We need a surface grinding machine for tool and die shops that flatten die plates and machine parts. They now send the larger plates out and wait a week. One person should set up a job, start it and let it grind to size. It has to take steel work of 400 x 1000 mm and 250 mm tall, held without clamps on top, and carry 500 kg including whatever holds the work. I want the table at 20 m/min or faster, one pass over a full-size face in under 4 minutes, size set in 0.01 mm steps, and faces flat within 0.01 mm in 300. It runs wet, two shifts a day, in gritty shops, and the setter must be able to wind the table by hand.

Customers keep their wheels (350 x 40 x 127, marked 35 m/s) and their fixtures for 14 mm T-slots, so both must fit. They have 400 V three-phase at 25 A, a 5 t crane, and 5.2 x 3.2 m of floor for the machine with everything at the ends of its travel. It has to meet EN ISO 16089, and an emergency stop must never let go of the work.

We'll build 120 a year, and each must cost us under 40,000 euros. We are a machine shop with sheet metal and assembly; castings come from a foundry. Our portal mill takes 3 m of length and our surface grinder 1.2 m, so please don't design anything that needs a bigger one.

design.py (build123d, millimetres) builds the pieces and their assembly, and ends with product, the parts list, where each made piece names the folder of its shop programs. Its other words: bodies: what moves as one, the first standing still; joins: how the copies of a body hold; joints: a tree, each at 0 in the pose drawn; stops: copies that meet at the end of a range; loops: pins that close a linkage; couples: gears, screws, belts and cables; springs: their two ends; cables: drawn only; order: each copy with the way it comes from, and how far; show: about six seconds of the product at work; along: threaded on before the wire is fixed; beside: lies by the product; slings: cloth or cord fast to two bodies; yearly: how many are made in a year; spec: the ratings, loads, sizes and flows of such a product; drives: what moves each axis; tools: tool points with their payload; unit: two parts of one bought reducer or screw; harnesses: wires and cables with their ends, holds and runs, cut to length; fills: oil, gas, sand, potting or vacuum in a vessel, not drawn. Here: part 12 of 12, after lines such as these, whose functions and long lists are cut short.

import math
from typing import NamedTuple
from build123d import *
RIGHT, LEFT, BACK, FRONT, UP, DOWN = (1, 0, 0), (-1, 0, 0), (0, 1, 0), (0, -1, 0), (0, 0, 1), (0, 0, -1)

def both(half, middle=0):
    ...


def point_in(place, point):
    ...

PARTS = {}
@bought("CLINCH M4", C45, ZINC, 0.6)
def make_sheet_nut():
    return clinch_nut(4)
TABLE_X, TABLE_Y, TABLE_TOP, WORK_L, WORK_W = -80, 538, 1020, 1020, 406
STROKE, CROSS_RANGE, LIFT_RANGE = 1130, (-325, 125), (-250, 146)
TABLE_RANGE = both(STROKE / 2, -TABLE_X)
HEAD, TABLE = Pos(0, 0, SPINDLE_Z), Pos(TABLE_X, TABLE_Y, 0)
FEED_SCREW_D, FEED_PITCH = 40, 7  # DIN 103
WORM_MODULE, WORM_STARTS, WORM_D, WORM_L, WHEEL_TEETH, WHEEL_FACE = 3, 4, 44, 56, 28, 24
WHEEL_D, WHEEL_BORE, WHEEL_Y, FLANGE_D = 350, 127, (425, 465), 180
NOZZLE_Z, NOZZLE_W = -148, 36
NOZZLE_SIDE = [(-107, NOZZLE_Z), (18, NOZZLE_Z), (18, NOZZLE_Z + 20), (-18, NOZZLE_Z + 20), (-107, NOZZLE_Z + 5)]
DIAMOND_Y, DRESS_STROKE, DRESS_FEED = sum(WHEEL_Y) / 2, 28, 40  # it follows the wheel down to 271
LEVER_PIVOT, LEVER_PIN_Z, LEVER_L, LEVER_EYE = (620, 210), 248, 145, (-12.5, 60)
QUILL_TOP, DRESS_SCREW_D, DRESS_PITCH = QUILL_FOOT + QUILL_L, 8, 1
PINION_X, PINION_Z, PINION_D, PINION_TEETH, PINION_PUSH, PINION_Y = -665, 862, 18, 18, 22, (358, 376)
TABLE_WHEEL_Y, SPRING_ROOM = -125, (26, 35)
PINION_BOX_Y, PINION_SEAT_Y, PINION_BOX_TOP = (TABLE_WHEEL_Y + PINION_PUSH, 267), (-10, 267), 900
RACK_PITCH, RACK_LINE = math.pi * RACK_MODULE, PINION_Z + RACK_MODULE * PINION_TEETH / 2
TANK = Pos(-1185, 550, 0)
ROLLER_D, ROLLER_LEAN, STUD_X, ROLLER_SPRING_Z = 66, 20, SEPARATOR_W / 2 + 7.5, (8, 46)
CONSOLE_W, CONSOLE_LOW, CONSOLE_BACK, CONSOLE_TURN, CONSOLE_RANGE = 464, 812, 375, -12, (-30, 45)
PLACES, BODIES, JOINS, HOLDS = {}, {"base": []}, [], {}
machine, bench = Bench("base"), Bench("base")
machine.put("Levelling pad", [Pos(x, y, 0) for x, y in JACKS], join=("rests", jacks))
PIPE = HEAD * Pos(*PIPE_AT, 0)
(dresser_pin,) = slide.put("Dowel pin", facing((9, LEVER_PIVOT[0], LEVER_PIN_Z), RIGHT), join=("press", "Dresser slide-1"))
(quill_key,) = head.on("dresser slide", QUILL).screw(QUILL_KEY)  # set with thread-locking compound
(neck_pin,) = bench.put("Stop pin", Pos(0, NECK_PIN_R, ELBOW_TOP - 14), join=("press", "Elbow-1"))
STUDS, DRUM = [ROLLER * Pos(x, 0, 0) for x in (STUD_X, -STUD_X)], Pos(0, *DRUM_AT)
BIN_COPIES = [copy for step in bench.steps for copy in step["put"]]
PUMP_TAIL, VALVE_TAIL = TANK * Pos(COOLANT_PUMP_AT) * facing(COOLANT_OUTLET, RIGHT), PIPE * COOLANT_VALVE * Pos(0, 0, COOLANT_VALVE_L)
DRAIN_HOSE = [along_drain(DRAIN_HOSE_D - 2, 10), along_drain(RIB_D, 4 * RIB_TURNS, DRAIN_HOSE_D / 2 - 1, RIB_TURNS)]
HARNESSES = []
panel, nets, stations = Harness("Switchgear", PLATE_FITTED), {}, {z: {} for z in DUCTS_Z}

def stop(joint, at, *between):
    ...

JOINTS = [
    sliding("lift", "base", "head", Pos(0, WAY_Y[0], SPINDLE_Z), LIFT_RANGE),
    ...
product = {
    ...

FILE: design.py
    "pieces": PARTS,
    "bodies": BODIES,
    "joins": JOINS,
    "joints": JOINTS,
    "stops": [
        stop("lift", LIFT_RANGE[0], "Feed screw-1", "Feed nut-1"),
        stop("lift", LIFT_RANGE[1], "Stop washer-1", "Feed nut-1"),
        stop("cross", CROSS_RANGE[0], "Stop collar-2", "Ball nut-1"),
        stop("cross", CROSS_RANGE[1], "Stop collar-1", "Ball nut-1"),
        stop("table", TABLE_RANGE[0], "Piston-1", "Cylinder head-2"),
        stop("table", TABLE_RANGE[1], "Piston-1", "Cylinder head-1"),
        stop("table handwheel.slide", 0, "Pinion shaft-1", "Pinion box-1"),
        stop("table handwheel.slide", PINION_PUSH, "Table handwheel-1", "Pinion box-1"),
        *[stop("cross handle", end, "Folding handle-1", "Handle fork-1") for end in (0, 90)],
        *[stop("speed lever", end, "Speed hub-1", "Stop pin-1") for end in (-90, 0)],
        *[stop("dresser", end, dresser_pin, "Dresser body-1") for end in both(DRESS_STROKE)],
        *[stop("dresser quill", end, "Dresser quill-1", quill_key) for end in (0, DRESS_FEED)],
        *[stop("console", end, "Neck-1", neck_pin) for end in CONSOLE_RANGE],
        *[stop("isolator", end, "Isolator knob-1", "Isolator plate-1") for end in (-90, 0)],
    ],
    "loops": [{"between": ["dresser lever", "dresser slide"], "type": "slot", "at": point_in(HEAD, (57, LEVER_PIVOT[0], LEVER_PIN_Z)), "axis": RIGHT, "along": UP}],
    "couples": [
        {"follows": "feed nut", "drive": "lift", "ratio": -360 / FEED_PITCH, "between": ["Feed nut-1", "Feed screw-1"]},
        {"follows": "worm", "drive": "feed nut", "ratio": -WHEEL_TEETH / WORM_STARTS, "between": ["Worm-1", "Feed nut-1"]},
        {"follows": "servo", "drive": "worm", "between": ["Servo pulley-1", "Large pulley-1"], "belt": "Feed belt-1"},
        {"follows": "cross screw", "drive": "cross", "ratio": 360 / 5, "between": ["Ball screw-1", "Ball nut-1"], "unit": True},
        {"follows": "cross motor", "drive": "cross screw", "between": ["Small pulley-1", "Cross pulley-1"], "belt": "Cross belt-1"},
        {"follows": "rack pinion", "drive": "table", "ratio": 360 / (PINION_TEETH * RACK_PITCH), "between": ["Rack pinion-1", "Rack-1"]},
        {"follows": "dresser quill", "drive": "dresser feed", "ratio": DRESS_PITCH / 360, "between": ["Dresser quill-1", "Dresser screw-1"]},
        {"follows": "drum motor", "drive": "drum", "between": ["Small pulley-2", "Large pulley-2"], "belt": "Separator belt-1"},
        {"follows": "roller", "drive": "drum", "between": ["Squeeze roller-1", "Magnetic drum-1"], "friction": True},
    ],
    "springs": [
        {"copy": "Pinion spring-1", "from": ["saddle", (PINION_X, PINION_BOX_Y[0] + SPRING_ROOM[1], PINION_Z)], "to": ["pinion", (PINION_X, TABLE_WHEEL_Y, PINION_Z)]},
        *[{"copy": f"Roller spring-{k + 1}", **{end: ["base", point_in(TANK * at, (0, 0, z))] for end, z in zip(("from", "to"), ROLLER_SPRING_Z)}} for k, at in enumerate(STUDS)],
    ],
    "slings": [[f"{name} bellows-1", "base", "head"] for name in ("Upper", "Lower")],
    # Supply: 3 x 400 V, 18 A, by isolator and breaker Q1 (20 A). Spindle 8.4 A by Q2 and K1; oil pump and cooler fan 5 A by Q3 and K2; coolant unit 0.6 A by Q4 and K3, and of that the separator 0.2 A by Q6;
    # cross feed 0.2 A by Q5 and the interlocked pair K4. Transformer 3.8 A by F1: 230 V by F2 for servo drive and lubricator, and by F3 for G1; 130 V for G2, which gives the chuck 110 V DC, 2.5 A.
    # G1 gives 24 V: 1.3 A to controller A1, console, pendant, scales and sensors; 2.2 A through safety relay A2 to the contactors and, by K5, the valve; 2.1 A by K5 to the lamp.
    # The stop button and the wheel guard's switch drop A2's outputs, and with them the contactors and both channels of the servo's safe torque off; the valve shuts and the brake valve stops the table; the chuck stays on.
    "cables": DRAIN_HOSE,
    "harnesses": HARNESSES,
    "drives": [
        {"joint": "table", "by": ["Cylinder tube-1", "Piston-1"], "rated": 3380, "peak": 4400, "speed": 383},
        {"joint": "cross", "by": ["Cross motor-1", "Cross motor shaft-1"], "rated": 1780, "peak": 3200, "speed": 16.5},
        {"joint": "lift", "by": ["Servo motor-1", "Servo shaft-1"], "rated": 6600, "peak": 19000, "speed": 8},
        {"joint": "spindle", "by": ["Spindle motor-1", "Spindle motor shaft-1"], "rated": 26.5, "peak": 60, "speed": 1450 * 6},
        {"joint": "oil pump", "by": ["Pump motor-1", "Pump motor shaft-1"], "rated": 14.7, "peak": 33, "speed": 1430 * 6},
        {"joint": "coolant pump", "by": ["Coolant pump-1", "Coolant impeller-1"], "rated": 0.42, "peak": 0.9, "speed": 2800 * 6},
        {"joint": "drum", "by": ["Separator motor-1", "Separator motor shaft-1"], "rated": 16, "peak": 24, "speed": 4 * 6},
    ],
    "tools": [{"on": "Table-1", "at": (TABLE_X, TABLE_Y, TABLE_TOP), "payload_kg": 600}],
    "fills": [{"in": "Oil tank-1", "of": "mineral oil", "litres": 70}, {"in": "Coolant tank-1", "of": "water", "litres": 90}],
    "beside": BIN_COPIES,
    "order": machine.steps,
    "show": [
        {"move": {"speed lever": -90, "spindle": 720, "oil pump": 720, "lift": -148}, "seconds": 1.2},
        {"move": {"table": 600, "spindle": 2160, "drum": 30}, "seconds": 1.3},
        {"move": {"cross": -200, "spindle": 2880}, "seconds": 0.8},
        {"move": {"table": -440, "spindle": 4680, "drum": 70}, "seconds": 1.6},
        {"move": {"table": 0, "cross": 0, "lift": 0, "spindle": 5760, "speed lever": 0}, "seconds": 1.4},
    ],
    "spec": {
        "size": (3530, 2490, 1890),
        "grams": 3700_000,  # without oil and coolant
        "volts": 400,
        "watts": 7500,
        "mates": [["Table-1", "T-slot 14"], ["Motor bell-1", "IEC 112 B5 input"], ["Pump bell-1", "SAE A mount"], ["Valve block-1", "NG6 subplate"], ["Nut bracket-1", "nut housing 32"]],
        "work": [
            {"drive": "table", "by": "fluid", "out": "table", "travel": STROKE, "newtons": 600, "rated": 3380},
            {"drive": "cross", "by": "motor", "out": "cross", "travel": CROSS_RANGE[1] - CROSS_RANGE[0], "newtons": 100, "rated": 1780},
            {"drive": "lift", "by": "motor", "out": "lift", "travel": LIFT_RANGE[1] - LIFT_RANGE[0], "newtons": 500, "rated": 6600},
        ],
        "loads": [{"on": "Grinding wheel-1", "newtons": 500, "way": UP, "at": point_in(HEAD, (0, DIAMOND_Y, -WHEEL_D / 2))}, {"in": "Cylinder tube-1", "bar": 30}],
        "flows": [
            {"of": "water", "bar": 0.4, "in": point_in(VALVE_TAIL, (0, 0, -3)), "out": point_in(PIPE, (NOZZLE_SIDE[0][0] + 3, 0, NOZZLE_Z + 1.5)), "open": {"coolant tap": 0}, "shut": {"coolant tap": 90}, "bore": 2.5}
        ],
    },
}
